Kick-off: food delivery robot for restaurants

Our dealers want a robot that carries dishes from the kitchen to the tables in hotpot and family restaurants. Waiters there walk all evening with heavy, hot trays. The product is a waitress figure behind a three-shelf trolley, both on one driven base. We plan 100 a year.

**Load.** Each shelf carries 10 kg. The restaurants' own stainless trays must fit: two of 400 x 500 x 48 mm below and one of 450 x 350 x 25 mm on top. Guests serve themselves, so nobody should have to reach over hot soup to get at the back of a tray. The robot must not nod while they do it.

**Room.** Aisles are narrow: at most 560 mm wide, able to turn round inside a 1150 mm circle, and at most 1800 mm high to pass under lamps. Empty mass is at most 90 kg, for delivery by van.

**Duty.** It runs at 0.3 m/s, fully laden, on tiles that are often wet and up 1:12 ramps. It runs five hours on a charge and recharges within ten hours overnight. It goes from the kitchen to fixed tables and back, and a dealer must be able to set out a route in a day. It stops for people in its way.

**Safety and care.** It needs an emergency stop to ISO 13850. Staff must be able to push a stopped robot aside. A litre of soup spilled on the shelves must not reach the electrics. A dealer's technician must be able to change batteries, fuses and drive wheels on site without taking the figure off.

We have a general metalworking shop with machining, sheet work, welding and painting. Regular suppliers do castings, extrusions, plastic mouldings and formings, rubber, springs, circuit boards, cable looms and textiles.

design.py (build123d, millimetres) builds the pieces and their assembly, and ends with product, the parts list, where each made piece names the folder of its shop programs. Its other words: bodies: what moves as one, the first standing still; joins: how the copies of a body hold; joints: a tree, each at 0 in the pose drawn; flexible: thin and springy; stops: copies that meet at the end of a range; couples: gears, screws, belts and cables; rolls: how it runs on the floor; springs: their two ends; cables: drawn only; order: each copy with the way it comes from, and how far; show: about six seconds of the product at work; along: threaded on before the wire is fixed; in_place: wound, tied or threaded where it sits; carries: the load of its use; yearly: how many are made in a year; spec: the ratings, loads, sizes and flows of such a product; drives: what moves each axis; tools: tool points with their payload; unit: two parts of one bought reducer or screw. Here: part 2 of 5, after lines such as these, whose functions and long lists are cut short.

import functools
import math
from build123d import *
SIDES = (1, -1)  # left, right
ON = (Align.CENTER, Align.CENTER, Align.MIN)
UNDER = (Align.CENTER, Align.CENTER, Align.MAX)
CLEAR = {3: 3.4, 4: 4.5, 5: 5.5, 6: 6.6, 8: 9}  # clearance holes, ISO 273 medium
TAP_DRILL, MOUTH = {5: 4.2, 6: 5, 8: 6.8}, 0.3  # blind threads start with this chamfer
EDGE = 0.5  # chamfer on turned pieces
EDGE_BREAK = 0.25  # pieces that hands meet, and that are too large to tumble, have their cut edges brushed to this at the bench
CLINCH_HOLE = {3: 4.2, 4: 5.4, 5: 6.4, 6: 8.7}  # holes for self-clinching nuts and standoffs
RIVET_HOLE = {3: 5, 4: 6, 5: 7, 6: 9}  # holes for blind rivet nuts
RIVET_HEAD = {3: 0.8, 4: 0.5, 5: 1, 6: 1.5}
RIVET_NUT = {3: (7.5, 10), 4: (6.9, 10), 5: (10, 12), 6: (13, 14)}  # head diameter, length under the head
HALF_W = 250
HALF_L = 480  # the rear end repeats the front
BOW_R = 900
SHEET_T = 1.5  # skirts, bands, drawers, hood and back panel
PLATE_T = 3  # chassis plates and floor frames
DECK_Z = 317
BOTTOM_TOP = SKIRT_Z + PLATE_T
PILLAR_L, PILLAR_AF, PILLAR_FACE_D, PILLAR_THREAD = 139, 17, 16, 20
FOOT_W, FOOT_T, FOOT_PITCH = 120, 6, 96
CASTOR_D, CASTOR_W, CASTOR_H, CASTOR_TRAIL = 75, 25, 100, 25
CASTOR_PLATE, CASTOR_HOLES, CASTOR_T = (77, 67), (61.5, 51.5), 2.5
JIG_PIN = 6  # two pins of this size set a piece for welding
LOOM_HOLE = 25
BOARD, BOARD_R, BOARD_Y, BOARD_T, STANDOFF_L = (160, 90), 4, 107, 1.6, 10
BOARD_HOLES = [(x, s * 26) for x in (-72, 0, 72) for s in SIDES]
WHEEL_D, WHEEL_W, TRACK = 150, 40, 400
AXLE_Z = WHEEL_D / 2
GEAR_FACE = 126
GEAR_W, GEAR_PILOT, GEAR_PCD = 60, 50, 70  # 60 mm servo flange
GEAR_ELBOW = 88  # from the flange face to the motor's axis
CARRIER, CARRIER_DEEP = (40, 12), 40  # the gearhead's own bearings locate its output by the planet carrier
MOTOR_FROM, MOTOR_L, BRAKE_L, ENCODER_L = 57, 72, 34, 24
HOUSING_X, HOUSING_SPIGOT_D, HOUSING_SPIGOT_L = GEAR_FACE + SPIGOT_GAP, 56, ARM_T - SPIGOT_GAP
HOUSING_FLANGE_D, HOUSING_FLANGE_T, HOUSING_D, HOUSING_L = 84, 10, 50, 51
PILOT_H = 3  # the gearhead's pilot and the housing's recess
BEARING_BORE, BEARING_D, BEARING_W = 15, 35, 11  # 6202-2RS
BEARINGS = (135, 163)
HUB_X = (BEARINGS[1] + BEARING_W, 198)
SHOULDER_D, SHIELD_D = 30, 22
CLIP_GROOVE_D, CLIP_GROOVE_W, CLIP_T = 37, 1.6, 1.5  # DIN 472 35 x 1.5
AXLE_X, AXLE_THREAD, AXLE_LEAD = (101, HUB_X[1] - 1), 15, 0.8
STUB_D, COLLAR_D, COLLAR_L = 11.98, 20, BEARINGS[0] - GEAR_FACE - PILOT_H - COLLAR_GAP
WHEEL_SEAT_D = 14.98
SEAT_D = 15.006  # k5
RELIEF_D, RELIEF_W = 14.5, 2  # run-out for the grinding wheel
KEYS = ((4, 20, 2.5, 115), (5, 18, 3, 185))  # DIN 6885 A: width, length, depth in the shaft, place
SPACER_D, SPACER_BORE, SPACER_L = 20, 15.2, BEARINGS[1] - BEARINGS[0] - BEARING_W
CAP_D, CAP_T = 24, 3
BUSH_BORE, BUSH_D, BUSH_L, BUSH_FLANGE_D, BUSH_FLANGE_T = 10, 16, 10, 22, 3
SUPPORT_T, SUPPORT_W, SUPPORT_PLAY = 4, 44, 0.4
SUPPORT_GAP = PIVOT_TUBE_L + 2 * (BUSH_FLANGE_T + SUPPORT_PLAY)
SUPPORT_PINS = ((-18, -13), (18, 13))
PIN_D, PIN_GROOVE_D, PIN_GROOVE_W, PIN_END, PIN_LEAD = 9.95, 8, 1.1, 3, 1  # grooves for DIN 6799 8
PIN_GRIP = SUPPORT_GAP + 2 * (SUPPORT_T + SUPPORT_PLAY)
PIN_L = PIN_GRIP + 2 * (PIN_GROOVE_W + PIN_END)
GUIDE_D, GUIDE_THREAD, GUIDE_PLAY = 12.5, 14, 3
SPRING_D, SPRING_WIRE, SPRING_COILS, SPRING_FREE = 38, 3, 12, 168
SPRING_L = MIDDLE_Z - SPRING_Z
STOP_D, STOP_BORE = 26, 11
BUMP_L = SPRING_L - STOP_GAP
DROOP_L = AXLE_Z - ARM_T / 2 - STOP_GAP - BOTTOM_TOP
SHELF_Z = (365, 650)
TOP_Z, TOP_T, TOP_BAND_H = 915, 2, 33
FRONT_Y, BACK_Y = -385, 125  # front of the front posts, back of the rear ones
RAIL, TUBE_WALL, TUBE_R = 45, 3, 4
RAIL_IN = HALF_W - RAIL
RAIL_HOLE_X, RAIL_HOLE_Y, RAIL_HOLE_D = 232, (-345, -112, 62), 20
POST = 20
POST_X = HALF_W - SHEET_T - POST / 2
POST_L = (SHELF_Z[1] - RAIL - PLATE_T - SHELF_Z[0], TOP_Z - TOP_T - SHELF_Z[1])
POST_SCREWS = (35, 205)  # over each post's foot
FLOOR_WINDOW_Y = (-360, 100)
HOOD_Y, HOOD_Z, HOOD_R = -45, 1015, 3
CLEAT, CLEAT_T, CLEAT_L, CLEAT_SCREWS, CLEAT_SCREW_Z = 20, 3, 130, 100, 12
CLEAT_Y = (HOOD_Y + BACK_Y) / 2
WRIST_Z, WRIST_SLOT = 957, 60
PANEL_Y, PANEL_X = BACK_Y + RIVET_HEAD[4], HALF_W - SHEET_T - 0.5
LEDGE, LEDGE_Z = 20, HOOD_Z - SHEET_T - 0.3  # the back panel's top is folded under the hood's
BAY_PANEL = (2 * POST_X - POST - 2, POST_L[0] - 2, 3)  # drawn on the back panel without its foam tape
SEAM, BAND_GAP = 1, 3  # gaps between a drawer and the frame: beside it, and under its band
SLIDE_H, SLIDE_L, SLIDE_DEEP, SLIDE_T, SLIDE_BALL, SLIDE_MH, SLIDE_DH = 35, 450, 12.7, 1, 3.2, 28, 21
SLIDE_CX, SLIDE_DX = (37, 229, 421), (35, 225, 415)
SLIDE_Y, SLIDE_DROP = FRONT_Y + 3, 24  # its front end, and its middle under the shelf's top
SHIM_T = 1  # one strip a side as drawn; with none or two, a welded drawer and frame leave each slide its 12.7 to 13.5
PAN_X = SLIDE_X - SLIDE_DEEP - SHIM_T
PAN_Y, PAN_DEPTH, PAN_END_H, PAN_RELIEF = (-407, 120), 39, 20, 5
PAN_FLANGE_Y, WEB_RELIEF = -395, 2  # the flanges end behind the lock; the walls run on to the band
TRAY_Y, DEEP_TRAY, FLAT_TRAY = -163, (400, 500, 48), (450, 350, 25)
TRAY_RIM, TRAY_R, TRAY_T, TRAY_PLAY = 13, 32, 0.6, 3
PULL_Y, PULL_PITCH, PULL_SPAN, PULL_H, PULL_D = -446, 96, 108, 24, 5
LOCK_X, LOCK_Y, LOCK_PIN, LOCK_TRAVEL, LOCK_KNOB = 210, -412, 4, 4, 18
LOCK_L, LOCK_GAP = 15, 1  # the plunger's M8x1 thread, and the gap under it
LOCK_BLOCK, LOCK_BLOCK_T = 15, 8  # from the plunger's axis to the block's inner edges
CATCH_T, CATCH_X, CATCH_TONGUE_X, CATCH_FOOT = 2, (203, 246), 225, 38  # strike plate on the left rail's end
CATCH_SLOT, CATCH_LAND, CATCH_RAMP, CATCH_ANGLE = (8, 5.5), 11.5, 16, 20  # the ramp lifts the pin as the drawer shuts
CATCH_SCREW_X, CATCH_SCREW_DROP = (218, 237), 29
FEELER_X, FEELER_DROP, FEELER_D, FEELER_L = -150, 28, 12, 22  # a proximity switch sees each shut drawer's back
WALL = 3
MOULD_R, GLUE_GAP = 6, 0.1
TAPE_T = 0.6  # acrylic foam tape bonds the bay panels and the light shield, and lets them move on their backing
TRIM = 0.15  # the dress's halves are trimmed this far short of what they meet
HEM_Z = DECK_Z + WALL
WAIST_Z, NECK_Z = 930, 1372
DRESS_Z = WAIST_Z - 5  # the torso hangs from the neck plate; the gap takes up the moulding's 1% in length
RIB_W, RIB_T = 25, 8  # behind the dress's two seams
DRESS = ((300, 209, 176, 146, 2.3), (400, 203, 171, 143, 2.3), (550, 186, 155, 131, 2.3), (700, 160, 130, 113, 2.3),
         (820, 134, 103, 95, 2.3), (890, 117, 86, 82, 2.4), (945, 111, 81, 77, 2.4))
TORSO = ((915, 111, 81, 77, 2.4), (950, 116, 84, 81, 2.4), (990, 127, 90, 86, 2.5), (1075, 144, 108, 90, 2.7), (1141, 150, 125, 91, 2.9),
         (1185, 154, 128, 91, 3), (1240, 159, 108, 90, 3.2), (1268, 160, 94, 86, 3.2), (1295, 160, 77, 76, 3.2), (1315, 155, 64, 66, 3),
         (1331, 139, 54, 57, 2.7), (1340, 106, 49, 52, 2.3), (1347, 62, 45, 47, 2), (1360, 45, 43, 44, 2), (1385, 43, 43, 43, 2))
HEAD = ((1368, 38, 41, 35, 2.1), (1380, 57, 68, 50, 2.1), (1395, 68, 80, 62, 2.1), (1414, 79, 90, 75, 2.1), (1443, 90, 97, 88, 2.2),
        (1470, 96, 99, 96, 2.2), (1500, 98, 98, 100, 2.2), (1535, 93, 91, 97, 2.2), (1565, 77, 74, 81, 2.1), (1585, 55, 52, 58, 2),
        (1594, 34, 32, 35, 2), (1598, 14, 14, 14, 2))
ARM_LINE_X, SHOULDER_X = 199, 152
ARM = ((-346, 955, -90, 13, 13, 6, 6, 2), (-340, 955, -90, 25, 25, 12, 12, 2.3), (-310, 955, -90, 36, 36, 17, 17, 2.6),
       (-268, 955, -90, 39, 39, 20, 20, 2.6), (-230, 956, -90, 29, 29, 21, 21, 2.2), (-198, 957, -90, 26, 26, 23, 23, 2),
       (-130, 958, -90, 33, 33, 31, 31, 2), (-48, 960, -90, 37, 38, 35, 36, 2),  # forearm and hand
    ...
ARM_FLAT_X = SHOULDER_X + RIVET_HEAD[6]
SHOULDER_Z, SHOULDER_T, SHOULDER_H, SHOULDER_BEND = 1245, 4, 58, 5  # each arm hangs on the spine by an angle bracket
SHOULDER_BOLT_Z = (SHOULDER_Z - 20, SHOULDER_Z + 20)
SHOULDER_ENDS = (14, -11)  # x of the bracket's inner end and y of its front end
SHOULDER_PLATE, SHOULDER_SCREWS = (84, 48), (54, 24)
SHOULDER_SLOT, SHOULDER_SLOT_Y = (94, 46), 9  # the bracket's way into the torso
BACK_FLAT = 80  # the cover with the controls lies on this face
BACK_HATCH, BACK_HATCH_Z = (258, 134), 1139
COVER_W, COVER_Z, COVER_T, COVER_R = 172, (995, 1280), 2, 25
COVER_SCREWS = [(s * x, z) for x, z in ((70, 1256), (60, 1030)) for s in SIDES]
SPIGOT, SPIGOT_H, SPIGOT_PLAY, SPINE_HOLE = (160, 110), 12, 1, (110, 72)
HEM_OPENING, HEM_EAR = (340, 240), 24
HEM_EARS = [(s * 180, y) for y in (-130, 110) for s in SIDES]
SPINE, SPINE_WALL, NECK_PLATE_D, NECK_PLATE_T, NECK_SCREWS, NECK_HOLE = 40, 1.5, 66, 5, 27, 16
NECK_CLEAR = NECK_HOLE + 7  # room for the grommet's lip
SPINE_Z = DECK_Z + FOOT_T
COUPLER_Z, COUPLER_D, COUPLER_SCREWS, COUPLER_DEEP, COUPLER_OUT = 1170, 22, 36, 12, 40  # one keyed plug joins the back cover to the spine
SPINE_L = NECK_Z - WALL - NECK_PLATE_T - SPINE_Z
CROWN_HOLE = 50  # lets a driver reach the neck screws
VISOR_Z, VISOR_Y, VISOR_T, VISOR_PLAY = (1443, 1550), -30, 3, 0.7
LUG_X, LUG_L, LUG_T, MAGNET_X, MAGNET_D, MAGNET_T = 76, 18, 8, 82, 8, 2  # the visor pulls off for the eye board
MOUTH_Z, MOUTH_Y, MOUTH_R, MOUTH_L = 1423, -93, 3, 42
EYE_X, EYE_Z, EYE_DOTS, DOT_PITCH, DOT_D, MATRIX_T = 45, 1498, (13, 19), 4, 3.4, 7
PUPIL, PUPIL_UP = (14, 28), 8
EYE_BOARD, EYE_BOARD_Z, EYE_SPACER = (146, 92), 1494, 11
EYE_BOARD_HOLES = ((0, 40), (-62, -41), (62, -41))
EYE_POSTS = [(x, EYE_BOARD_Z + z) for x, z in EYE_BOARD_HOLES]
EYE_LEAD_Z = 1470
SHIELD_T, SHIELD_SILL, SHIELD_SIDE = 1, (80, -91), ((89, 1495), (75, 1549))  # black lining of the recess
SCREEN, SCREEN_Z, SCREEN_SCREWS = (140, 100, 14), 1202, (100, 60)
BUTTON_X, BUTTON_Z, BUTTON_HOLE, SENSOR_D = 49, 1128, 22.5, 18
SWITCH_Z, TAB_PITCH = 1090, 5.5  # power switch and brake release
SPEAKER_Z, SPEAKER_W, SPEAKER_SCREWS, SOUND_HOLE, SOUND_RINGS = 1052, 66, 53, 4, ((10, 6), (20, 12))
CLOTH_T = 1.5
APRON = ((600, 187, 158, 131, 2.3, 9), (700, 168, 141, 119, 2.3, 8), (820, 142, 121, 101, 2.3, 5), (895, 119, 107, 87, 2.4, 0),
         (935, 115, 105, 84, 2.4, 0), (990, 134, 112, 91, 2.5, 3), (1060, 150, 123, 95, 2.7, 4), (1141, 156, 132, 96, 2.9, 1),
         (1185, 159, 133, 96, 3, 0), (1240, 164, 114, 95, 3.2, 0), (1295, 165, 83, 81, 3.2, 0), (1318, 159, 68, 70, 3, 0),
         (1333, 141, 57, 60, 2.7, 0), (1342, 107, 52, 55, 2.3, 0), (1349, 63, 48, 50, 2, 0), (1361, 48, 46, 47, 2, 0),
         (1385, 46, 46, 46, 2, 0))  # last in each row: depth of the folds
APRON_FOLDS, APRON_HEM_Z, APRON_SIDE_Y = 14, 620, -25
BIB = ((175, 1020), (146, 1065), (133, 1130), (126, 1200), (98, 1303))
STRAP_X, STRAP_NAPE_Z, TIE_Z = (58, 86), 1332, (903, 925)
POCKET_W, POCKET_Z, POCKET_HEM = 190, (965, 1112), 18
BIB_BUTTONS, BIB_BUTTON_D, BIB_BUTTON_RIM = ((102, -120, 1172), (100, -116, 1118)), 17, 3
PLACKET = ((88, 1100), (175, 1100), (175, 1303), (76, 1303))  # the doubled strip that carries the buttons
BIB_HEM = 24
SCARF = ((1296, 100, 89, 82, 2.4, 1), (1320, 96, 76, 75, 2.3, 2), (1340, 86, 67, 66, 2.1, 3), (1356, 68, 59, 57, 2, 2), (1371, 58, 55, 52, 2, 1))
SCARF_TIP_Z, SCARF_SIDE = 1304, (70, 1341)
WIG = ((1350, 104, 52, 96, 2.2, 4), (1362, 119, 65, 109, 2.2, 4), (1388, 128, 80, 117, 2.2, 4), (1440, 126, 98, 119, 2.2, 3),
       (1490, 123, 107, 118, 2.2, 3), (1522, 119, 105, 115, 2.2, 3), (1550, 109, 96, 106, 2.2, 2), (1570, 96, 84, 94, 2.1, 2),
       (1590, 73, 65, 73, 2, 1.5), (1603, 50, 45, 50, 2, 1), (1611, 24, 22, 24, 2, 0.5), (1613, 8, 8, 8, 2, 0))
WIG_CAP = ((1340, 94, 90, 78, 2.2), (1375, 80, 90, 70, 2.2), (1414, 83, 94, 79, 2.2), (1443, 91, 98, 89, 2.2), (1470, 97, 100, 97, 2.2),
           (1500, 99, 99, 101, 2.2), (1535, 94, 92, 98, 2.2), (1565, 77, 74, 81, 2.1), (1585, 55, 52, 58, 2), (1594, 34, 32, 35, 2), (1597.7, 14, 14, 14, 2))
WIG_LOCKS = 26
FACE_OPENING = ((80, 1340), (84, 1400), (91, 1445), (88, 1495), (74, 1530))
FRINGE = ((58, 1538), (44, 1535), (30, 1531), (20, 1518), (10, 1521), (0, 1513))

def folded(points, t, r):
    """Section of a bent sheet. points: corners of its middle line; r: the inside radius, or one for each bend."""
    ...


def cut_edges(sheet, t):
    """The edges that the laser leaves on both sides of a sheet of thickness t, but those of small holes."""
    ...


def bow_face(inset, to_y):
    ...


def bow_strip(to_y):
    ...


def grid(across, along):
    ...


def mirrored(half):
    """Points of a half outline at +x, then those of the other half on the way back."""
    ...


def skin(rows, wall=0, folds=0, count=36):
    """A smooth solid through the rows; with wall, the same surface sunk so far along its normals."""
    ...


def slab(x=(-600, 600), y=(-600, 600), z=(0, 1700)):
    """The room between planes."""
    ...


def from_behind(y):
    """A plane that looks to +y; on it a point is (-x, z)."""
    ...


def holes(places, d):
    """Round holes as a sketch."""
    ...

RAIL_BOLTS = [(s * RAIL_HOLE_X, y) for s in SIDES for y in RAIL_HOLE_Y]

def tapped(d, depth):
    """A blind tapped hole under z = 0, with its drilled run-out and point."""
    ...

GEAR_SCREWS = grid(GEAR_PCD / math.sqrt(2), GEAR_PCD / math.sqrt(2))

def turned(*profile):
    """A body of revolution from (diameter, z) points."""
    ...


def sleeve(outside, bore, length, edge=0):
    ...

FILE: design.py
def make_pivot_support():
    t, x, high = SUPPORT_T, (SUPPORT_GAP + SUPPORT_T) / 2, AXLE_Z - BOTTOM_TOP
    with BuildPart() as support:
        with BuildSketch(Plane.XZ):
            add(folded([(-x, high + 16), (-x, t / 2), (x, t / 2), (x, high + 16)], t, t))
        extrude(amount=SUPPORT_W / 2, both=True)
        fillet(support.edges().filter_by(Axis.X).group_by(Axis.Z)[-1], 14)
        with BuildSketch(Plane.YZ):
            add(holes([(0, high)], BUSH_BORE))
        extrude(amount=2 * x, both=True, mode=Mode.SUBTRACT)
        with BuildSketch():
            add(holes(SUPPORT_PINS, JIG_PIN))
        extrude(amount=t, mode=Mode.SUBTRACT)
    return support.part


def make_pivot_pin():
    with BuildPart() as pin:
        Cylinder(PIN_D / 2, PIN_L)
        chamfer(pin.edges().filter_by(GeomType.CIRCLE), PIN_LEAD)
        with Locations((0, 0, PIN_GRIP / 2), (0, 0, -PIN_GRIP / 2 - PIN_GROOVE_W)):
            add(sleeve(2 * PIN_D, PIN_GROOVE_D, PIN_GROOVE_W), mode=Mode.SUBTRACT)
    return pin.part


def housing_bore():
    """From the gearhead's side: pilot recess, bearing seat, shoulder and hair shield."""
    seat, c = HUB_X[0] - HOUSING_X, EDGE
    return [(GEAR_PILOT + 2 * MOUTH, 0), (GEAR_PILOT, MOUTH), (GEAR_PILOT, PILOT_H), (BEARING_D + 2 * c, PILOT_H), (BEARING_D, PILOT_H + c),
            (BEARING_D, seat), (SHOULDER_D, seat), (SHOULDER_D, seat + 1), (SHIELD_D, seat + 1), (SHIELD_D, HOUSING_L)]


def housing_outside():
    """From the wheel's side: barrel, flange and the spigot that passes through the arm."""
    c, inner, outer = EDGE, HOUSING_SPIGOT_L, HOUSING_SPIGOT_L + HOUSING_FLANGE_T
    return [(HOUSING_D - 4 * c, HOUSING_L), (HOUSING_D, HOUSING_L - 2 * c), (HOUSING_D, outer), (HOUSING_FLANGE_D - 2 * c, outer), (HOUSING_FLANGE_D, outer - c),
            (HOUSING_FLANGE_D, inner + c), (HOUSING_FLANGE_D - 2 * c, inner), (HOUSING_SPIGOT_D, inner), (HOUSING_SPIGOT_D, c), (HOUSING_SPIGOT_D - 2 * c, 0)]


def make_bearing_housing():
    with BuildPart() as housing:
        add(turned(*housing_bore(), *housing_outside()))
        with Locations((0, 0, BEARINGS[0] - HOUSING_X)):
            Cylinder(CLIP_GROOVE_D / 2, CLIP_GROOVE_W, align=UNDER, mode=Mode.SUBTRACT)
        with BuildSketch(Plane.XY.offset(HOUSING_SPIGOT_L)):
            add(holes(GEAR_SCREWS, CLEAR[5]))
        extrude(amount=HOUSING_FLANGE_T, mode=Mode.SUBTRACT)
    return housing.part


def axle_profile():
    """z is the distance from the robot's middle plane."""
    (start, end), collar, c = AXLE_X, BEARINGS[0] - COLLAR_L, AXLE_LEAD
    return [(STUB_D - 2 * c, start), (STUB_D, start + c), (STUB_D, collar), (COLLAR_D, collar), (COLLAR_D, BEARINGS[0]), (SEAT_D, BEARINGS[0]),
            (SEAT_D, HUB_X[0]), (WHEEL_SEAT_D, HUB_X[0]), (WHEEL_SEAT_D, end - c), (WHEEL_SEAT_D - 2 * c, end)]


def make_axle():
    with BuildPart() as axle:
        add(turned((0, AXLE_X[0]), *axle_profile(), (0, AXLE_X[1])))
        with Locations((0, 0, BEARINGS[0])):
            add(sleeve(COLLAR_D, RELIEF_D, RELIEF_W), mode=Mode.SUBTRACT)
        with Locations((0, 0, AXLE_X[1])):
            add(tapped(6, AXLE_THREAD), mode=Mode.SUBTRACT)
        for (w, length, depth, z), d in zip(KEYS, (STUB_D, WHEEL_SEAT_D)):
            with BuildSketch(Plane.YZ.offset(round(d) / 2 - depth)):
                with Locations((0, z)):
                    SlotOverall(length, w, rotation=90)
            extrude(amount=w, mode=Mode.SUBTRACT)
    return axle.part


def make_bearing_spacer():
    return sleeve(SPACER_D, SPACER_BORE, SPACER_L, MOUTH)


def make_wheel_washer():
    return sleeve(CAP_D, CLEAR[6], CAP_T)


def make_spring_guide():
    with BuildPart() as guide:
        Cylinder(GUIDE_D / 2, PILLAR_L, align=ON)
        chamfer(guide.edges().filter_by(GeomType.CIRCLE), EDGE)
        for end in (Plane.XY.offset(PILLAR_L), Plane.XY.reverse()):
            with Locations(end):
                add(tapped(6, GUIDE_THREAD), mode=Mode.SUBTRACT)
    return guide.part


def make_spring():
    return sleeve(SPRING_D, SPRING_D - 2 * SPRING_WIRE, SPRING_L)


def make_bump_stop():
    return sleeve(STOP_D, STOP_BORE, BUMP_L)


def make_droop_stop():
    return sleeve(STOP_D, STOP_BORE, DROOP_L)


# ---------------------------------------------------------------- trolley; z = 0 is each piece's underside or foot

def box_tube(size, length, plane=Plane.XY):
    with BuildPart(mode=Mode.PRIVATE) as tube:
        with BuildSketch(plane):
            RectangleRounded(size, size, TUBE_R)
            RectangleRounded(size - 2 * TUBE_WALL, size - 2 * TUBE_WALL, TUBE_R - TUBE_WALL, mode=Mode.SUBTRACT)
        extrude(amount=length)
    return tube.part


def make_floor_frame(brushed=True):
    with BuildPart() as frame:
        with BuildSketch():
            add(bow_face(0, BACK_Y))
            with Locations((0, sum(FLOOR_WINDOW_Y) / 2)):
                RectangleRounded(2 * RAIL_IN - 4, FLOOR_WINDOW_Y[1] - FLOOR_WINDOW_Y[0], 20, mode=Mode.SUBTRACT)
            add(holes(RAIL_BOLTS, CLEAR[6]), mode=Mode.SUBTRACT)
        extrude(amount=PLATE_T)
        if brushed:
            chamfer(cut_edges(frame, PLATE_T), EDGE_BREAK)
    return frame.part


def rail(side):
    """Its origin is on the tube's middle line."""
    x = side * (RAIL_HOLE_X - HALF_W + RAIL / 2)
    with BuildPart() as tube:
        add(box_tube(RAIL, BACK_Y - FRONT_Y, from_behind(FRONT_Y)))
        for d, way in ((RAIL_HOLE_D, RAIL), (CLEAR[6], -RAIL)):  # the key reaches each bolt through the top
            with BuildSketch():
                add(holes([(x, y) for y in RAIL_HOLE_Y], d))
            extrude(amount=way, mode=Mode.SUBTRACT)
        with BuildSketch(Plane.YZ):
            add(holes([(SLIDE_Y + y, RAIL / 2 - SLIDE_DROP) for y in SLIDE_CX], RIVET_HOLE[4]))
        extrude(amount=-side * RAIL, mode=Mode.SUBTRACT)
        chamfer(tube.faces().sort_by(Axis.Y)[-1].edges(), EDGE_BREAK)  # the rear end stays open, and is brushed
    return tube.part


def make_left_rail():
    return rail(1)


def make_right_rail():
    return rail(-1)


def make_rail_cap():
    with BuildPart() as cap:
        with BuildSketch():
            RectangleRounded(RAIL - 2 * TUBE_WALL - 0.3, RAIL - 2 * TUBE_WALL - 0.3, 1)
        extrude(amount=TOP_T)
    return cap.part


def make_strike_cap():
    """The left rails' cap, which carries the lock catch."""
    with BuildPart() as cap:
        add(make_rail_cap())
        with BuildSketch():
            add(holes([(x - HALF_W + RAIL / 2, CATCH_SCREW_DROP - RAIL / 2) for x in CATCH_SCREW_X], RIVET_HOLE[4]))
        extrude(amount=TOP_T, mode=Mode.SUBTRACT)
    return cap.part


def post(length, screws=()):
    with BuildPart() as tube:
        add(box_tube(POST, length))
        if screws:
            with BuildSketch(from_behind(0)):
                add(holes([(0, z) for z in screws], RIVET_HOLE[4]))
            extrude(amount=POST, mode=Mode.SUBTRACT)
    return tube.part


def make_lower_front_post():
    return post(POST_L[0])


def make_upper_front_post():
    return post(POST_L[1])


def make_lower_rear_post():
    return post(POST_L[0], POST_SCREWS)


def make_upper_rear_post():
    return post(POST_L[1], POST_SCREWS)


def make_top_shelf(brushed=True):
    with BuildPart() as shelf:
        with BuildSketch():
            add(bow_face(SHEET_T, BACK_Y))
        extrude(amount=TOP_T)
        if brushed:
            chamfer(cut_edges(shelf, TOP_T), EDGE_BREAK)
    return shelf.part


def make_top_band(brushed=True):
    with BuildPart() as band:
        with BuildSketch():
            add(bow_strip(BACK_Y))
        extrude(amount=TOP_BAND_H)
        if brushed:
            chamfer(cut_edges(band, SHEET_T), EDGE_BREAK)
    return band.part


def make_hood_cleat():
    """An angle with its corner on the y axis."""
    with BuildPart() as cleat:
        with BuildSketch(Plane.XZ):
            Rectangle(CLEAT, CLEAT, align=(Align.MIN, Align.MIN))
            with Locations((CLEAT_T, CLEAT_T)):
                Rectangle(CLEAT, CLEAT, align=(Align.MIN, Align.MIN), mode=Mode.SUBTRACT)
        extrude(amount=CLEAT_L / 2, both=True)
        with BuildSketch(Plane.YZ):
            add(holes([(s * CLEAT_SCREWS / 2, CLEAT_SCREW_Z) for s in SIDES], CLINCH_HOLE[4]))
        extrude(amount=CLEAT_T, mode=Mode.SUBTRACT)
    return cleat.part


def make_hood(brushed=True):
    """The box behind the top tray, which covers the figure's hands: a front wall with its sides and top folded back."""
    t, high = SHEET_T, HOOD_Z - TOP_Z
    x, y, bend = HALF_W - t / 2, HOOD_Y + t / 2, HOOD_R + t
    with BuildPart() as hood:
        with BuildSketch():
            add(folded([(-x, BACK_Y), (-x, y), (x, y), (x, BACK_Y)], t, HOOD_R))
        extrude(amount=high - bend)
        with BuildSketch(Plane.YZ):
            add(folded([(y, 0), (y, high - t / 2), (BACK_Y, high - t / 2)], t, HOOD_R))
        extrude(amount=HALF_W - bend, both=True)
        behind = (HOOD_Y + bend + 1, BACK_Y)  # past the corner reliefs, sides and top run out to meet
        add(slab((t + 0.5 - HALF_W, HALF_W - t - 0.5), behind, (high - t, high)))
        for s in SIDES:
            add(slab(sorted((s * HALF_W, s * (HALF_W - t))), behind, (0, high)))
        with BuildSketch(Plane.YZ):
            add(holes([(CLEAT_Y + s * CLEAT_SCREWS / 2, CLEAT_SCREW_Z) for s in SIDES], CLEAR[4] + 0.5))
        extrude(amount=HALF_W, both=True, mode=Mode.SUBTRACT)
        if brushed:
            chamfer(cut_edges(hood, SHEET_T), EDGE_BREAK)
    return hood.part


PANEL_SCREWS = [(s * POST_X, shelf + z) for shelf in SHELF_Z for z in POST_SCREWS for s in SIDES]


def make_back_panel(brushed=True):
    """x across, y the height over the floor."""
    t = SHEET_T
    with BuildPart() as panel:
        with BuildSketch(Plane.YZ):
            add(folded([(DECK_Z + PLATE_T + 0.5, t / 2), (LEDGE_Z - t / 2, t / 2), (LEDGE_Z - t / 2, -LEDGE)], t, t))
        extrude(amount=PANEL_X, both=True)
        with BuildSketch():
            with Locations(*[(s * HALF_W, WRIST_Z) for s in SIDES]):  # the wrists come in from the sides
                SlotCenterToCenter(2 * (HALF_W - ARM_LINE_X), WRIST_SLOT)
            add(holes([(-FEELER_X, z - FEELER_DROP) for z in SHELF_Z], FEELER_D + 0.5))
            add(holes(PANEL_SCREWS, CLEAR[4] + 0.5))
        extrude(amount=LEDGE, both=True, mode=Mode.SUBTRACT)
        if brushed:
            chamfer(cut_edges(panel, SHEET_T), EDGE_BREAK)
    return panel.part


def make_bay_panel():
    with BuildPart() as panel:
        with BuildSketch():
            RectangleRounded(*BAY_PANEL[:2], 2)
        extrude(amount=BAY_PANEL[2])
    return panel.part


def make_drawer_pan():
    """Its walls and its front end are welded to the deck, and the walls to the band: they are the webs that carry the drawer's nose."""
    t, x = SHEET_T, PAN_X - SHEET_T / 2
    top, band = PAN_DEPTH - 1.5 * t, BOW_R - HALF_L - math.sqrt((BOW_R - t) ** 2 - PAN_X ** 2)
    with BuildPart() as pan:
        with BuildSketch(from_behind(PAN_FLANGE_Y)):
            add(folded([(SEAM - RAIL_IN, top), (-x, top), (-x, t / 2), (x, t / 2), (x, top), (RAIL_IN - SEAM, top)], t, t))
        extrude(amount=PAN_Y[1] - PAN_RELIEF - PAN_FLANGE_Y)
        with BuildSketch(*[Plane.YZ.offset(s * x) for s in SIDES]):
            with Locations((band, 2 * t)):
                Rectangle(PAN_FLANGE_Y - band, PAN_DEPTH - 5 * t, align=(Align.MIN, Align.MIN))
                Rectangle(PAN_FLANGE_Y - WEB_RELIEF - band, PAN_DEPTH - 3 * t, align=(Align.MIN, Align.MIN))
        extrude(amount=t / 2, both=True)
        with BuildSketch(Plane.YZ):  # both ends are turned up, and stiffen the floor
            front, back = PAN_Y[0] + t / 2, PAN_Y[1] - t / 2
            add(folded([(front, PAN_DEPTH - t), (front, t / 2), (back, t / 2), (back, PAN_END_H)], t, t))
        extrude(amount=PAN_X - PAN_RELIEF, both=True)
        with BuildSketch(Plane.YZ):
            add(holes([(SLIDE_Y + y, PAN_DEPTH - SLIDE_DROP) for y in SLIDE_DX], CLINCH_HOLE[4]))
        extrude(amount=HALF_W, both=True, mode=Mode.SUBTRACT)
    return pan.part


def make_slide_shim():
    with BuildPart() as shim:
        with BuildSketch():
            with Locations((-(SLIDE_DX[0] + SLIDE_DX[-1]) / 2, 0)):
                RectangleRounded(SLIDE_DX[-1] - SLIDE_DX[0] + SLIDE_DH, SLIDE_DH, 2)
            add(holes([(-x, 0) for x in SLIDE_DX], CLEAR[4]), mode=Mode.SUBTRACT)
        extrude(amount=SHIM_T)
    return shim.part


def make_drawer_deck(brushed=True):
    with BuildPart() as deck:
        with BuildSketch():
            add(bow_face(SHEET_T, FRONT_Y - SEAM))
            with Locations((0, sum(PAN_Y) / 2)):
                Rectangle(2 * (RAIL_IN - SEAM), PAN_Y[1] - PAN_Y[0])
            with Locations((0, TRAY_Y)):  # the tray's seat
                RectangleRounded(*(v - 2 * (TRAY_RIM - TRAY_PLAY) for v in DEEP_TRAY[:2]), TRAY_R - TRAY_RIM + TRAY_PLAY, mode=Mode.SUBTRACT)
            add(holes([(s * PULL_PITCH / 2, PULL_Y) for s in SIDES], CLEAR[4]), mode=Mode.SUBTRACT)
            add(holes([(LOCK_X, LOCK_Y)], CLEAR[8]), mode=Mode.SUBTRACT)
        extrude(amount=SHEET_T)
        if brushed:
            chamfer(cut_edges(deck, SHEET_T), EDGE_BREAK)
    return deck.part


def make_drawer_band(brushed=True):
    with BuildPart() as band:
        with BuildSketch():
            add(bow_strip(FRONT_Y - SEAM))
        extrude(amount=RAIL - BAND_GAP)
        if brushed:
            chamfer(cut_edges(band, SHEET_T), EDGE_BREAK)
    return band.part

def make_lock_block():
    """It fills the drawer's front corner, and takes the plunger's thread."""
    with BuildPart() as block:
        with BuildSketch():
            add(bow_face(SHEET_T + 0.2, LOCK_Y + LOCK_BLOCK))
            with Locations((LOCK_X - LOCK_BLOCK, 0)):
                Rectangle(HALF_W, 2 * HALF_L, align=(Align.MIN, Align.CENTER), mode=Mode.INTERSECT)
            add(holes([(LOCK_X, LOCK_Y)], 8), mode=Mode.SUBTRACT)  # M8x1
        extrude(amount=LOCK_BLOCK_T)
    return block.part


def make_lock_catch():
    """A strike plate: the plunger's pin rides up its ramp and drops into the slot. z = 0 is the shelf's top."""
    t, back, top, angle = CATCH_T, FRONT_Y - RIVET_HEAD[4], -LOCK_L - LOCK_GAP, math.radians(CATCH_ANGLE)
    y, z, crest = back - t / 2, top - t / 2, LOCK_Y - CATCH_LAND
    with BuildPart() as catch:
        with BuildSketch(Plane.YZ.offset(CATCH_X[0])):
            add(folded([(y, -CATCH_FOOT), (y, z), (crest, z), (crest - CATCH_RAMP * math.cos(angle), z - CATCH_RAMP * math.sin(angle))], t, t))
        extrude(amount=CATCH_X[1] - CATCH_X[0])
        with BuildSketch(Plane.XY.offset(-CATCH_FOOT)):
            with Locations((CATCH_TONGUE_X, back - 5 * t)):  # the tongue is narrow, to clear the drawer's corner
                Rectangle(RAIL, 2 * RAIL, align=(Align.MIN, Align.MAX))
            with Locations((LOCK_X, LOCK_Y)):
                SlotOverall(*CATCH_SLOT)
        extrude(amount=CATCH_FOOT, mode=Mode.SUBTRACT)
        with BuildSketch(Plane.XZ.offset(-back)):  # wide holes, to set it to the pin
            add(holes([(x, -CATCH_SCREW_DROP) for x in CATCH_SCREW_X], CLEAR[5]))
        extrude(amount=t, mode=Mode.SUBTRACT)
    return catch.part


def make_main_board():
    with BuildPart() as board:
        with BuildSketch():
            RectangleRounded(*BOARD, BOARD_R)
            add(holes(BOARD_HOLES, 3.2), mode=Mode.SUBTRACT)
        extrude(amount=BOARD_T)
    return board.part


# ---------------------------------------------------------------- figure; its origin is on the floor under the spine

COUPLER_SCREW_Z = [COUPLER_Z + s * COUPLER_SCREWS / 2 for s in SIDES]
SHOULDER_PINS = [s * SHOULDER_SCREWS[1] / 2 for s in SIDES]


def make_spine_tube():
    with BuildPart() as tube:
        with BuildSketch():
            RectangleRounded(SPINE, SPINE, TUBE_R)
            RectangleRounded(SPINE - 2 * SPINE_WALL, SPINE - 2 * SPINE_WALL, TUBE_R - SPINE_WALL, mode=Mode.SUBTRACT)
        extrude(amount=SPINE_L)
        with BuildSketch(Plane.YZ):
            add(holes([(0, COUPLER_Z - SPINE_Z)], COUPLER_D))
            add(holes([(0, z - SPINE_Z) for z in COUPLER_SCREW_Z], RIVET_HOLE[3]))
        extrude(amount=SPINE, mode=Mode.SUBTRACT)
        with BuildSketch(from_behind(0)):
            add(holes([(0, SHOULDER_Z + z - SPINE_Z) for z in SHOULDER_PINS], JIG_PIN))
        extrude(amount=SPINE, mode=Mode.SUBTRACT)
    return tube.part


def make_shoulder_plate():
    """Welded on the spine's back."""
    with BuildPart() as plate:
        with BuildSketch():
            RectangleRounded(*SHOULDER_PLATE, 6)
            add(holes(grid(*SHOULDER_SCREWS), 5), mode=Mode.SUBTRACT)  # M5
            add(holes([(0, z) for z in SHOULDER_PINS], JIG_PIN), mode=Mode.SUBTRACT)
        extrude(amount=SHOULDER_T)
    return plate.part


def make_shoulder_bracket():
    """As on the left: the short leg is bolted to the arm, the long one screwed to the shoulder plate. z = 0 is its middle."""
    t, (inner, front) = SHOULDER_T, SHOULDER_ENDS
    x, y = SHOULDER_X - t / 2, SPINE / 2 + 1.5 * t
    with BuildPart() as bracket:
        with BuildSketch():
            add(folded([(inner, y), (x, y), (x, front)], t, SHOULDER_BEND))
        extrude(amount=SHOULDER_H / 2, both=True)
        with BuildSketch(Plane.YZ.offset(x)):
            add(holes([(0, z - SHOULDER_Z) for z in SHOULDER_BOLT_Z], CLEAR[6]))
        with BuildSketch(from_behind(y)):
            add(holes([(-SHOULDER_SCREWS[0] / 2, s * SHOULDER_SCREWS[1] / 2) for s in SIDES], CLEAR[5]))
        extrude(amount=t, both=True, mode=Mode.SUBTRACT)
    return bracket.part


def make_spine_foot():
    """Bedded on the deck in sealant, it dams the grommet off from spills."""
    with BuildPart() as foot:
        with BuildSketch():
            RectangleRounded(FOOT_W, FOOT_W, 10)
            Circle(LOOM_HOLE / 2 + 4, mode=Mode.SUBTRACT)  # room for the grommet's lip
            with Locations(*grid(FOOT_PITCH, FOOT_PITCH)):
                Circle(CLEAR[8] / 2, mode=Mode.SUBTRACT)
        extrude(amount=FOOT_T)
    return foot.part


def make_neck_plate():
    with BuildPart() as plate:
        with BuildSketch():
            Circle(NECK_PLATE_D / 2)
            Circle(NECK_HOLE / 2, mode=Mode.SUBTRACT)
            with Locations(*grid(NECK_SCREWS, NECK_SCREWS)):
                Circle(5 / 2, mode=Mode.SUBTRACT)  # M5
        extrude(amount=NECK_PLATE_T)
    return plate.part


def dress_skin(wall=0):
    return skin(DRESS, wall, count=20)


def dress_half(y):
    with BuildPart() as half:
        add(dress_skin())
        add(slab(y=y, z=(HEM_Z + TRIM, DRESS_Z)), mode=Mode.INTERSECT)
        add(dress_skin(WALL), mode=Mode.SUBTRACT)
    return half.part


def make_dress_front():
    return dress_half((-HALF_W, -TRIM))


def make_dress_back():
    return dress_half((TRIM, HALF_W))


def dress_inside(z):
    """The outline of a plate that is glued into the dress, with its top at z."""
    return Pos(0, 0, -z) * section(dress_skin(WALL + GLUE_GAP), Plane.XY, z, mode=Mode.PRIVATE)


def make_hem_ring():
    outline = dress_inside(HEM_Z + WALL)
    with BuildPart() as ring:
        with BuildSketch():
            add(outline)
            SlotOverall(*HEM_OPENING, mode=Mode.SUBTRACT)
        extrude(amount=WALL)
    return ring.part


def make_hem_flange():
    """The dress stands on it; its four ears are screwed to the deck from above."""
    outline = Pos(0, 0, -HEM_Z) * section(dress_skin(), Plane.XY, HEM_Z, mode=Mode.PRIVATE)
    with BuildPart() as flange:
        with BuildSketch():
            add(outline)
            for x, y in HEM_EARS:
                SlotCenterPoint((x / 2, y / 2), (x, y), HEM_EAR)
            SlotOverall(*HEM_OPENING, mode=Mode.SUBTRACT)
            add(holes(HEM_EARS, CLEAR[5]), mode=Mode.SUBTRACT)
        extrude(amount=WALL)
    return flange.part


def make_seam_rib():
    """Both halves of the dress are glued to its edge. x across, y the height over the floor."""
    inside = Plane.XZ.to_local_coords(section(dress_skin(WALL + GLUE_GAP), Plane.XZ, mode=Mode.PRIVATE))
    low, high = HEM_Z + WALL + TRIM, DRESS_Z - WALL - TRIM
    with BuildPart() as rib:
        with BuildSketch():
            add(inside)
            with Locations((-RIB_W, 0)):
                add(inside, mode=Mode.SUBTRACT)
            with Locations((0, low)):
                Rectangle(HALF_W, high - low, align=(Align.MIN, Align.MIN), mode=Mode.INTERSECT)
        extrude(amount=RIB_T)
    return rib.part


def make_waist_plate():
    outline = dress_inside(DRESS_Z)
    with BuildPart() as plate:
        with BuildSketch():
            add(outline)
            SlotOverall(*SPINE_HOLE, mode=Mode.SUBTRACT)
        extrude(amount=WALL)
    return plate.part


def make_waist_spigot():
    """The torso's opening sits over it."""
    with BuildPart() as spigot:
        with BuildSketch():
            SlotOverall(*(v - SPIGOT_PLAY for v in SPIGOT))
            SlotOverall(*SPINE_HOLE, mode=Mode.SUBTRACT)
        extrude(amount=SPIGOT_H)
    return spigot.part


def torso_body(wall=0):
    with BuildPart() as body:
        add(skin(TORSO, wall, count=44))
        add(slab((wall - SHOULDER_X, SHOULDER_X - wall), (-HALF_W, BACK_FLAT - wall), (WAIST_Z + wall, NECK_Z - wall)), mode=Mode.INTERSECT)
        ends = body.faces().filter_by(Plane.XY)
        fillet(ends.edges(), MOULD_R - wall)
    return body.part


def make_back_cover():
    """It carries all the controls. x across, y the height over the floor."""
    (low, high), r = COVER_Z, COVER_W / 2
    with BuildPart() as cover:
        with BuildSketch() as outline:
            with Locations((0, low + r)):
                Rectangle(COVER_W, high - low - r, align=(Align.CENTER, Align.MIN))
                Circle(r)
            fillet(outline.vertices().group_by(Axis.Y)[-1], COVER_R)
            for places, d in ((COVER_SCREWS, CLEAR[5]), ([(0, SCREEN_Z)], LOOM_HOLE), ([(x, SCREEN_Z + z) for x, z in grid(*SCREEN_SCREWS)], CLEAR[4]),
                              ([(s * BUTTON_X, z) for s in SIDES for z in (BUTTON_Z, SWITCH_Z)], BUTTON_HOLE), ([(0, BUTTON_Z)], SENSOR_D + 0.5),
                              ([(x, SPEAKER_Z + z) for x, z in grid(SPEAKER_SCREWS, SPEAKER_SCREWS)], CLEAR[3]), ([(0, SPEAKER_Z)], SOUND_HOLE)):
                add(holes(places, d), mode=Mode.SUBTRACT)
            for radius, count in SOUND_RINGS:
                with Locations((0, SPEAKER_Z)), PolarLocations(radius, count):
                    Circle(SOUND_HOLE / 2, mode=Mode.SUBTRACT)
        extrude(amount=COVER_T)
    return cover.part


def neck_holes():
    with BuildSketch(mode=Mode.PRIVATE) as pattern:
        Circle(NECK_CLEAR / 2)
        with Locations(*grid(NECK_SCREWS, NECK_SCREWS)):
            Circle(CLEAR[5] / 2)
    return pattern.sketch


def make_torso():
    with BuildPart() as torso:
        add(torso_body())
        add(torso_body(WALL), mode=Mode.SUBTRACT)
        with BuildSketch(Plane.XY.offset(WAIST_Z)):
            SlotOverall(*SPIGOT)
        with BuildSketch(Plane.XY.offset(NECK_Z - 2 * WALL)):
            add(neck_holes())
        with BuildSketch(from_behind(BACK_FLAT - 2 * WALL)):
            with Locations((0, BACK_HATCH_Z)):
                SlotOverall(*BACK_HATCH, rotation=90)
            add(holes(COVER_SCREWS, RIVET_HOLE[4]))
        with BuildSketch(Plane.YZ.offset(SHOULDER_X - 2 * WALL), Plane.YZ.offset(-SHOULDER_X)):
            with Locations((SHOULDER_SLOT_Y, SHOULDER_Z)):
                SlotOverall(*SHOULDER_SLOT, rotation=90)
        extrude(amount=2 * WALL, mode=Mode.SUBTRACT)
    return torso.part


def arm_body(wall=0):
    """The left arm, with x = 0 in its middle plane."""
    with BuildPart() as body:
        add(skin(ARM, wall, count=60))
        add(slab(x=(ARM_FLAT_X - ARM_LINE_X + wall, HALF_W), y=(ARM[0][0] + wall - 0.1, HALF_W)), mode=Mode.INTERSECT)
    return body.part


@functools.cache
def make_left_arm():
    with BuildPart() as arm:
        add(arm_body())
        add(arm_body(WALL), mode=Mode.SUBTRACT)
        with BuildSketch(Plane.YZ.offset(ARM_FLAT_X - ARM_LINE_X)):
            with Locations(*[(0, z) for z in SHOULDER_BOLT_Z]):
                Circle(RIVET_HOLE[6] / 2)
        extrude(amount=2 * WALL, mode=Mode.SUBTRACT)
    return arm.part


def make_right_arm():
    with BuildPart() as arm:
        add(make_left_arm())
        mirror(about=Plane.YZ, mode=Mode.REPLACE)
    return arm.part


def head_body(wall=0):
    with BuildPart() as body:
        add(skin(HEAD, wall, count=26))
        add(slab(z=(NECK_Z + wall, 1700)), mode=Mode.INTERSECT)
        with BuildSketch(Plane.YZ):  # recess for the eyes, which the visor closes
            with Locations((VISOR_Y + wall, sum(VISOR_Z) / 2)):
                recess = Rectangle(HALF_W, VISOR_Z[1] - VISOR_Z[0] + 2 * wall, align=(Align.MAX, Align.CENTER))
            if wall:
                fillet(recess.vertices(), wall)
        extrude(amount=HALF_W, both=True, mode=Mode.SUBTRACT)
        if wall:  # the melt gathers in the corners round the recess
            fillet(body.edges().filter_by(GeomType.BSPLINE).filter_by(lambda e: abs(e.bounding_box().max.Z - VISOR_Z[0] + wall) < 0.01), wall / 3)
        with BuildSketch(Plane.XY.offset(MOUTH_Z)) as mouth:  # a shallow groove that runs out at both corners
            with Locations((0, MOUTH_Y - 1)):
                Ellipse(MOUTH_L + wall, MOUTH_R + 1 + wall)
            add(Face.make_rect(4 * MOUTH_L, MOUTH_L, Plane((0, MOUTH_Y - 1 - MOUTH_L / 2, 0))), mode=Mode.SUBTRACT)
        revolve(mouth.sketch, Axis((0, MOUTH_Y - 1, MOUTH_Z), (1, 0, 0)), mode=Mode.SUBTRACT)
    return body.part


def make_head():
    with BuildPart() as head:
        add(head_body())
        add(head_body(WALL), mode=Mode.SUBTRACT)
        with BuildSketch(Plane.XY.offset(NECK_Z)):
            add(neck_holes())
        with BuildSketch(from_behind(VISOR_Y)):
            with Locations((0, EYE_LEAD_Z)):
                Circle(LOOM_HOLE / 2)
            with Locations(*EYE_POSTS):
                Circle(RIVET_HOLE[3] / 2)
        extrude(amount=2 * WALL, mode=Mode.SUBTRACT)
        with Locations((0, 0, HEAD[-1][0])):
            Hole(CROWN_HOLE / 2, 5 * WALL)
    return head.part


def make_visor():
    with BuildPart() as visor:
        add(skin(HEAD, count=26))
        add(slab(y=(-HALF_W, VISOR_Y - VISOR_PLAY), z=(VISOR_Z[0] + VISOR_PLAY, VISOR_Z[1] - VISOR_PLAY)), mode=Mode.INTERSECT)
        add(skin(HEAD, VISOR_T, count=26), mode=Mode.SUBTRACT)
    return visor.part


def make_visor_lug():
    """Glued into the visor's side; a magnet sits on its back."""
    inside = Pos(0, 0, -EYE_Z) * section(skin(HEAD, VISOR_T + 2 * GLUE_GAP, count=26), Plane.XY, EYE_Z, mode=Mode.PRIVATE)
    with BuildPart() as lug:
        with BuildSketch():
            add(inside)
            with Locations((LUG_X, VISOR_Y - TAPE_T - SHIELD_T - 2 * MAGNET_T)):
                Rectangle(HALF_W, LUG_L, align=(Align.MIN, Align.MAX), mode=Mode.INTERSECT)
        extrude(amount=LUG_T)
    return lug.part


def make_light_shield():
    t, low = SHIELD_T, VISOR_Z[0]
    bend_y, bend_z = VISOR_Y - 2 * t, low + 2 * t
    half, nose = SHIELD_SILL
    with BuildPart() as shield:
        with BuildSketch(Plane.YZ):
            add(folded([(bend_y - 1, low + t / 2), (VISOR_Y - t / 2, low + t / 2), (VISOR_Y - t / 2, bend_z + 1)], t, t))
            with Locations((bend_y, bend_z)):
                Rectangle(4 * t, 4 * t, align=(Align.MIN, Align.MAX), mode=Mode.INTERSECT)
        extrude(amount=half, both=True)
        with BuildSketch(Plane.XY.offset(low)):
            with BuildLine():
                sill = ThreePointArc((-half, bend_y), (0, nose), (half, bend_y))
                Line(sill @ 1, sill @ 0)
            make_face()
        with BuildSketch(Plane.XZ.offset(-VISOR_Y)):
            with BuildLine():
                ThreePointArc((half, bend_z), *SHIELD_SIDE)
                Line(SHIELD_SIDE[1], (0, SHIELD_SIDE[1][1]))
                Line((0, bend_z), (half, bend_z))
                mirror(about=Plane.YZ)
            make_face()
            add(holes(EYE_POSTS, RIVET_NUT[3][0] + 1.5), mode=Mode.SUBTRACT)
            add(holes([(0, EYE_LEAD_Z)], LOOM_HOLE), mode=Mode.SUBTRACT)
        extrude(amount=t)
    return shield.part


def make_eye_board():
    """Its parts face the head's wall; the two matrices sit on its underside, toward the visor."""
    with BuildPart() as board:
        with BuildSketch():
            RectangleRounded(*EYE_BOARD, BOARD_R)
            with Locations(*EYE_BOARD_HOLES):
                Circle(3.2 / 2, mode=Mode.SUBTRACT)
        extrude(amount=BOARD_T)
    return board.part


def make_eye_matrix():
    with BuildPart() as matrix:
        Box(*(n * DOT_PITCH for n in EYE_DOTS), MATRIX_T, align=ON)
    return matrix.part


def make_eye_dots():
    """The lit dots: an oval with a dark pupil."""
    (across, high), (pupil_w, pupil_h) = EYE_DOTS, PUPIL
    dots = [((i - across // 2) * DOT_PITCH, (j - high // 2) * DOT_PITCH) for i in range(across) for j in range(high)]
    lit = [(x, y) for x, y in dots if math.hypot(x / across, y / high) < DOT_PITCH / 2 and math.hypot(x / pupil_w, (y - PUPIL_UP) / pupil_h) > 0.5]
    with BuildPart() as face:
        with BuildSketch(Plane.XY.offset(MATRIX_T)):
            with Locations(*lit):
                Rectangle(DOT_PITCH, DOT_PITCH)
        extrude(amount=0.5)
        with Locations(*[(x, y, MATRIX_T + 0.5) for x, y in lit]):
            Cylinder(DOT_D / 2, 0.7, align=ON)
    return face.part


def make_apron():
    cloth = dict(folds=APRON_FOLDS, count=44)
    with BuildPart(mode=Mode.PRIVATE) as cut_out:
        with BuildSketch(Plane.XZ.offset(-APRON_SIDE_Y)):  # skirt and bib
            Polygon(*mirrored([(HALF_W, APRON_HEM_Z), (HALF_W, BIB[0][1]), *BIB]), align=None)
        extrude(amount=HALF_W)
        with BuildSketch(Plane.XY.offset(BIB[-1][1] - 5)):  # neck strap
            with Locations((0, -HALF_W / 2)):
                RectangleRounded(2 * STRAP_X[1], HALF_W + 2 * STRAP_X[1], STRAP_X[1] - 20)
                RectangleRounded(2 * STRAP_X[0], HALF_W + 2 * STRAP_X[0] - 10, STRAP_X[0] - 10, mode=Mode.SUBTRACT)
        extrude(amount=NECK_Z - BIB[-1][1])
        add(slab(y=(0, HALF_W), z=(BIB[-1][1] - 10, STRAP_NAPE_Z)), mode=Mode.SUBTRACT)
    with BuildPart(mode=Mode.PRIVATE) as doubled:
        with BuildSketch(Plane.XZ.offset(-2 * APRON_SIDE_Y)):  # placket and top hem
            Polygon(*PLACKET, align=None)
            with Locations((0, BIB[-1][1])):
                Rectangle(2 * HALF_W, BIB_HEM, align=(Align.CENTER, Align.MAX))
            Polygon(*mirrored(BIB), align=None, mode=Mode.INTERSECT)
        extrude(amount=HALF_W)
        add(skin(APRON, -CLOTH_T, **cloth), mode=Mode.INTERSECT)
    with BuildPart() as apron:
        add(skin(APRON, **cloth))
        add(cut_out.part, mode=Mode.INTERSECT)
        add(doubled.part)
        for layers, bottom in ((2, POCKET_Z[0]), (3, POCKET_Z[1] - POCKET_HEM)):  # the pocket and its hem
            add(skin(APRON, -layers * CLOTH_T, **cloth) & slab((-POCKET_W / 2, POCKET_W / 2), (-HALF_W, -60), (bottom, POCKET_Z[1])))
        with Locations(*[Location(at, (90, 27, 0)) for at in BIB_BUTTONS]):
            Cylinder(BIB_BUTTON_D / 2, 14)
            with Locations((0, 0, 7)):  # dished inside a rim
                Cylinder(BIB_BUTTON_D / 2 - BIB_BUTTON_RIM, 1, align=UNDER, mode=Mode.SUBTRACT)
        add(skin(APRON, CLOTH_T, **cloth), mode=Mode.SUBTRACT)
    return apron.part


def make_apron_strings():
    """Wound once round the waist."""
    with BuildPart() as strings:
        add(dress_skin(-CLOTH_T))
        add(slab(z=TIE_Z), mode=Mode.INTERSECT)
        add(dress_skin(), mode=Mode.SUBTRACT)
    return strings.part


def make_scarf():
    with BuildPart() as scarf:
        add(skin(SCARF, folds=9, count=10))
        with BuildSketch(Plane.XZ):  # folded to a point on the chest
            Polygon(*mirrored([(0, SCARF_TIP_Z), SCARF_SIDE, (HALF_W, SCARF_SIDE[1]), (HALF_W, WAIST_Z)])[::-1], align=None)
        extrude(amount=HALF_W, both=True, mode=Mode.SUBTRACT)
        add(slab(y=(0, HALF_W), z=(WAIST_Z, SCARF_SIDE[1] + 1)), mode=Mode.SUBTRACT)
        add(skin(APRON, folds=APRON_FOLDS, count=44), mode=Mode.SUBTRACT)
    return scarf.part


def make_wig():
    with BuildPart() as wig:
        add(skin(WIG, folds=WIG_LOCKS, count=20))
        with BuildSketch(Plane.XZ.offset(-VISOR_Y / 2)):
            with BuildLine():
                Spline(*FACE_OPENING)
                Polyline(FACE_OPENING[-1], *FRINGE)
                Line((0, FACE_OPENING[0][1]), FACE_OPENING[0])
                mirror(about=Plane.YZ)
            make_face()
        extrude(amount=HALF_W, mode=Mode.SUBTRACT)
        add(skin(WIG_CAP, count=26), mode=Mode.SUBTRACT)
    return wig.part


# ---------------------------------------------------------------- bought: wheels and drive

def make_castor_plate():
    with BuildPart() as plate:
        with BuildSketch():
            RectangleRounded(*CASTOR_PLATE, 6)
            add(holes(grid(*CASTOR_HOLES), 8.2), mode=Mode.SUBTRACT)
        extrude(amount=-CASTOR_T)
        add(turned((0, -CASTOR_T), (36, -CASTOR_T), (46, -6.6), (10, -6.6), (10, -14.2), (15, -14.2), (10, -16.6), (0, -16.6)))  # ball race and king pin
    return plate.part


def make_castor_fork():
    top, axle, inside = -11.5, CASTOR_D / 2 - CASTOR_H, 32
    with BuildPart() as fork:
        with BuildSketch(Plane.YZ):
            y = (inside + CASTOR_T) / 2
            add(folded([(-y, -CASTOR_H), (-y, top - CASTOR_T / 2), (y, top - CASTOR_T / 2), (y, -CASTOR_H)], CASTOR_T, 3.5))
        extrude(amount=CASTOR_D, both=True)
        with BuildSketch(Plane.XZ):
            Polygon((25, top), (-25, top), (-CASTOR_TRAIL - 11, axle), (-CASTOR_TRAIL - 6, axle - 10), (-CASTOR_TRAIL + 6, axle - 10), (25, top - 9), align=None)
        extrude(amount=CASTOR_D, both=True, mode=Mode.INTERSECT)
        add(turned((0, top), (50, top), (46, top + 4.7), (0, top + 4.7)))
        Cylinder(5.1, 2 * POST, mode=Mode.SUBTRACT)
        with BuildSketch(Plane.XZ):
            add(holes([(-CASTOR_TRAIL, axle)], 8))
        extrude(amount=inside / 2 + CASTOR_T, both=True)
    return fork.part


def make_castor_wheel():
    """About its own axle, z."""
    d, w = CASTOR_D, CASTOR_W / 2
    with BuildPart() as wheel:
        add(turned(*mirrored_z((8.2, 15.8), (18, 15.8), (18, 5), (50, 5), (56, w), (d, w))))
        fillet(wheel.edges().filter_by(GeomType.CIRCLE).group_by(SortBy.RADIUS)[-1], 4)
    return wheel.part


def mirrored_z(*half):
    return [*half, *((d, -z) for d, z in reversed(half))]


def make_wheel_hub():
    """z is the distance from the robot's middle plane. The dish reaches over the bearing housing."""
    inner, outer, rim = (TRACK - WHEEL_W) / 2, (TRACK + WHEEL_W) / 2, WHEEL_D - 24
    w, web = KEYS[1][0], (HUB_X[1] - 8, HUB_X[1] - 2)
    with BuildPart() as hub:
        add(turned((BEARING_BORE, HUB_X[0]), (21, HUB_X[0]), (21, inner), (34, inner), (34, web[0]), (rim - 8, web[0]), (rim - 8, inner), (rim, inner), (rim, outer),
                   (rim - 8, outer), (rim - 8, web[1]), (34, web[1]), (34, HUB_X[1]), (BEARING_BORE, HUB_X[1])))
        with BuildSketch(Plane.XY.offset(HUB_X[0])):
            Rectangle(BEARING_BORE / 2 + 2.3, w + 0.04, align=(Align.MIN, Align.CENTER))  # keyway
            with PolarLocations(38, 6):
                Circle(12)
        extrude(amount=2 * WHEEL_W, mode=Mode.SUBTRACT)
    return hub.part


def make_tyre():
    with BuildPart() as tyre:
        add(sleeve(WHEEL_D, WHEEL_D - 24, WHEEL_W))
        fillet(tyre.edges().filter_by(GeomType.CIRCLE).group_by(SortBy.RADIUS)[-1], 5)
    return tyre.part


def along_motor(height):
    """The plane across the motor, so far above the axle. In the drive unit's frame, up is -x."""
    return Plane((-height, 0, -GEAR_ELBOW), x_dir=(0, 0, 1), z_dir=(-1, 0, 0))


def make_gearhead():
    """Right-angle planetary gearhead, with its output flange on z = 0."""
    with BuildPart() as gearhead:
        with BuildSketch():
            RectangleRounded(GEAR_W, GEAR_W, 4)
        extrude(amount=-12)
        Cylinder(GEAR_W / 2 - 0.5, GEAR_ELBOW + GEAR_W / 2, align=UNDER)
        Cylinder(GEAR_PILOT / 2 - 0.01, PILOT_H, align=ON)
        with BuildSketch(along_motor(0)):
            RectangleRounded(GEAR_W, GEAR_W, 6)
        extrude(amount=MOTOR_FROM)
        with BuildSketch():
            add(holes(GEAR_SCREWS, 5))
        extrude(amount=-12, mode=Mode.SUBTRACT)
        with Locations((0, 0, PILOT_H)):
            Cylinder(12.6, GEAR_ELBOW + 16, align=UNDER, mode=Mode.SUBTRACT)
        with Locations((0, 0, -CARRIER_DEEP)):
            Cylinder(CARRIER[0] / 2 + 0.1, CARRIER[1] + 0.2, mode=Mode.SUBTRACT)
        with BuildSketch(along_motor(0)):
            Circle(7.1)
        extrude(amount=MOTOR_FROM, mode=Mode.SUBTRACT)
    return gearhead.part


def make_gearhead_output():
    """Hollow output shaft, bore 12 with a DIN 6885 keyway. It ends flush with the pilot, and the axle slides freely in it."""
    end = PILOT_H
    with BuildPart() as shaft:
        with Locations((0, 0, end)):
            Cylinder(12.5, GEAR_ELBOW + 11.8 + end, align=UNDER)
        with Locations((0, 0, -CARRIER_DEEP)):
            Cylinder(CARRIER[0] / 2, CARRIER[1])
        with BuildSketch(Plane.XY.offset(end)):
            Circle(6)
            Rectangle(7.8, KEYS[0][0] + 0.04, align=(Align.MIN, Align.CENTER))
        extrude(amount=AXLE_X[0] - GEAR_FACE - end - 2, mode=Mode.SUBTRACT)
    return shaft.part


def make_motor_rotor():
    """Shaft with pinion end, magnets, brake disc and code disc; z is the height over the axle."""
    magnets, disc, code = MOTOR_FROM + 12, MOTOR_FROM + MOTOR_L + 6, MOTOR_FROM + MOTOR_L + BRAKE_L + 6
    with BuildPart() as rotor:
        add(turned((0, 13), (14, 13), (14, magnets), (29, magnets), (29, magnets + 48), (8, magnets + 48), (8, disc), (44, disc), (44, disc + 4), (8, disc + 4),
                   (8, code), (30, code), (30, code + 1), (0, code + 1)))
    return rotor.part


def motor_stage(length, corner, *bore):
    with BuildPart() as stage:
        with BuildSketch() as outline:
            Rectangle(GEAR_W, GEAR_W)
            chamfer(outline.vertices(), corner)
        extrude(amount=length)
        add(turned((0, 0), *bore, (0, bore[-1][1])), mode=Mode.SUBTRACT)
        with BuildSketch(Plane.YZ.offset(GEAR_W / 2)):  # lead outlet
            add(holes([(0, length - 12)], 13))
        extrude(amount=8)
    return stage.part


def make_motor_stator():
    return motor_stage(MOTOR_L, 7, (14.2, 0), (14.2, 11.8), (30, 11.8), (30, 60.2), (8.2, 60.2), (8.2, MOTOR_L))


def make_motor_brake():
    return motor_stage(BRAKE_L, 9, (8.2, 0), (8.2, 5.8), (45, 5.8), (45, 10.2), (8.2, 10.2), (8.2, BRAKE_L))


def make_motor_encoder():
    return motor_stage(ENCODER_L, 11, (8.2, 0), (8.2, 4), (40, 4), (40, 12))


def make_inner_ring():
    return sleeve(21.4, BEARING_BORE, BEARING_W)


def make_outer_ring():
    return sleeve(BEARING_D, 21.5, BEARING_W)


def make_circlip():
    with BuildPart() as clip:
        add(sleeve(CLIP_GROOVE_D, 30.2, CLIP_T))
        Box(BEARING_D, 7, 2 * CLIP_T, align=(Align.MIN, Align.CENTER, Align.MIN), mode=Mode.SUBTRACT)
    return clip.part


def make_e_clip():
    with BuildPart() as clip:
        add(sleeve(16, PIN_GROOVE_D, 1))
        Box(16, 6.5, 2, align=(Align.MIN, Align.CENTER, Align.MIN), mode=Mode.SUBTRACT)
    return clip.part


def make_key(w, length):
    with BuildPart() as key:
        with BuildSketch(Plane.YZ):
            SlotOverall(length, w, rotation=90)
        extrude(amount=w)
    return key.part


def make_bush():
    """Its flange lies under z = 0."""
    with BuildPart() as bush:
        add(turned((BUSH_BORE, -BUSH_FLANGE_T), (BUSH_FLANGE_D, -BUSH_FLANGE_T), (BUSH_FLANGE_D, 0), (BUSH_D, 0), (BUSH_D, BUSH_L - BUSH_FLANGE_T), (BUSH_BORE, BUSH_L - BUSH_FLANGE_T)))
    return bush.part


# ---------------------------------------------------------------- bought: trolley fittings

def slide_channel(height, web, lip, turned_in, back, front):
    low = min(web, lip)
    with BuildPart(mode=Mode.PRIVATE) as channel:
        with BuildSketch(Plane.YZ.offset(back)):
            with Locations((0, low)):
                Rectangle(height, abs(lip - web), align=(Align.CENTER, Align.MIN))
            with Locations((0, low + (SLIDE_T if web < lip else -SLIDE_T))):
                Rectangle(height - 2 * SLIDE_T - 2 * turned_in, abs(lip - web), align=(Align.CENTER, Align.MIN), mode=Mode.SUBTRACT)
            with Locations((0, (web + lip) / 2)):
                Rectangle(height - 2 * SLIDE_T, abs(lip - web) - 2 * SLIDE_T, mode=Mode.SUBTRACT)
        extrude(amount=front - back)
    return channel.part

def ball_rows(x, outer, inner):
    return [Location((x, s * (outer + inner - 2 * SLIDE_T) / 4, 7.6), (0, 90, 0)) for s in SIDES]


def make_cabinet_rail():
    with BuildPart() as channel:
        add(slide_channel(SLIDE_H, 0, SLIDE_DEEP - 1.8, 1.5, -SLIDE_L, 0))
        with Locations(*ball_rows(-SLIDE_L / 2, SLIDE_H, SLIDE_MH)):
            Cylinder(SLIDE_BALL / 2 + 0.05, SLIDE_L + 1, mode=Mode.SUBTRACT)
        with Locations((SLIDE_T / 2 - SLIDE_L, 0, 0)):
            Box(SLIDE_T, SLIDE_H / 3, SLIDE_DEEP - 3, align=ON)  # the stop at the back
        with Locations(*[(-x, 0, SLIDE_T) for x in SLIDE_CX]):
            Hole(CLEAR[4] / 2)
    return channel.part


def make_middle_rail():
    with BuildPart() as channel:
        add(slide_channel(SLIDE_MH, 3.4, SLIDE_DEEP - 1.4, 1.5, 3 - SLIDE_L, -1))
        with Locations(*[(-x, 0, 4) for x in SLIDE_CX]):
            Hole(5)
        with Locations(*ball_rows(-0.74 * SLIDE_L, SLIDE_H, SLIDE_MH), *ball_rows(-0.26 * SLIDE_L, SLIDE_MH, SLIDE_DH)):
            Cylinder(SLIDE_BALL / 2, 0.44 * SLIDE_L)
    return channel.part


def make_drawer_rail():
    with BuildPart() as channel:
        add(slide_channel(SLIDE_DH, SLIDE_DEEP, 5.2, 0, 3 - SLIDE_L, 0))
        with Locations(*ball_rows(-SLIDE_L / 2, SLIDE_MH, SLIDE_DH)):
            Cylinder(SLIDE_BALL / 2 + 0.05, SLIDE_L + 1, mode=Mode.SUBTRACT)
        with Locations(*[(-x, 0, SLIDE_DEEP) for x in SLIDE_DX]):
            Hole(CLEAR[4] / 2)
    return channel.part


def make_tray(width, length, depth):
    """Deep-drawn tray with a turned-down rim."""
    slope = 8
    with BuildPart() as tray:
        for t, mode in ((0, Mode.ADD), (TRAY_T, Mode.SUBTRACT)):
            with BuildPart(mode=mode) as bowl:
                with BuildSketch(Plane.XY.offset(depth)):
                    RectangleRounded(width - 2 * (TRAY_RIM + t), length - 2 * (TRAY_RIM + t), TRAY_R - TRAY_RIM - t)
                extrude(amount=t - depth, taper=slope)
                fillet(bowl.edges().group_by(Axis.Z)[0], 8 - t)
            if not t:
                with BuildPart() as rim:
                    with BuildSketch(Plane.XY.offset(depth)):
                        RectangleRounded(width, length, TRAY_R)
                    extrude(amount=-4)
                    fillet(rim.edges().group_by(Axis.Z)[-1], 2)
                    with BuildSketch(Plane.XY.offset(depth - TRAY_T)):
                        RectangleRounded(width - 4, length - 4, TRAY_R - 2)
                    extrude(amount=-4, mode=Mode.SUBTRACT)
    return tray.part
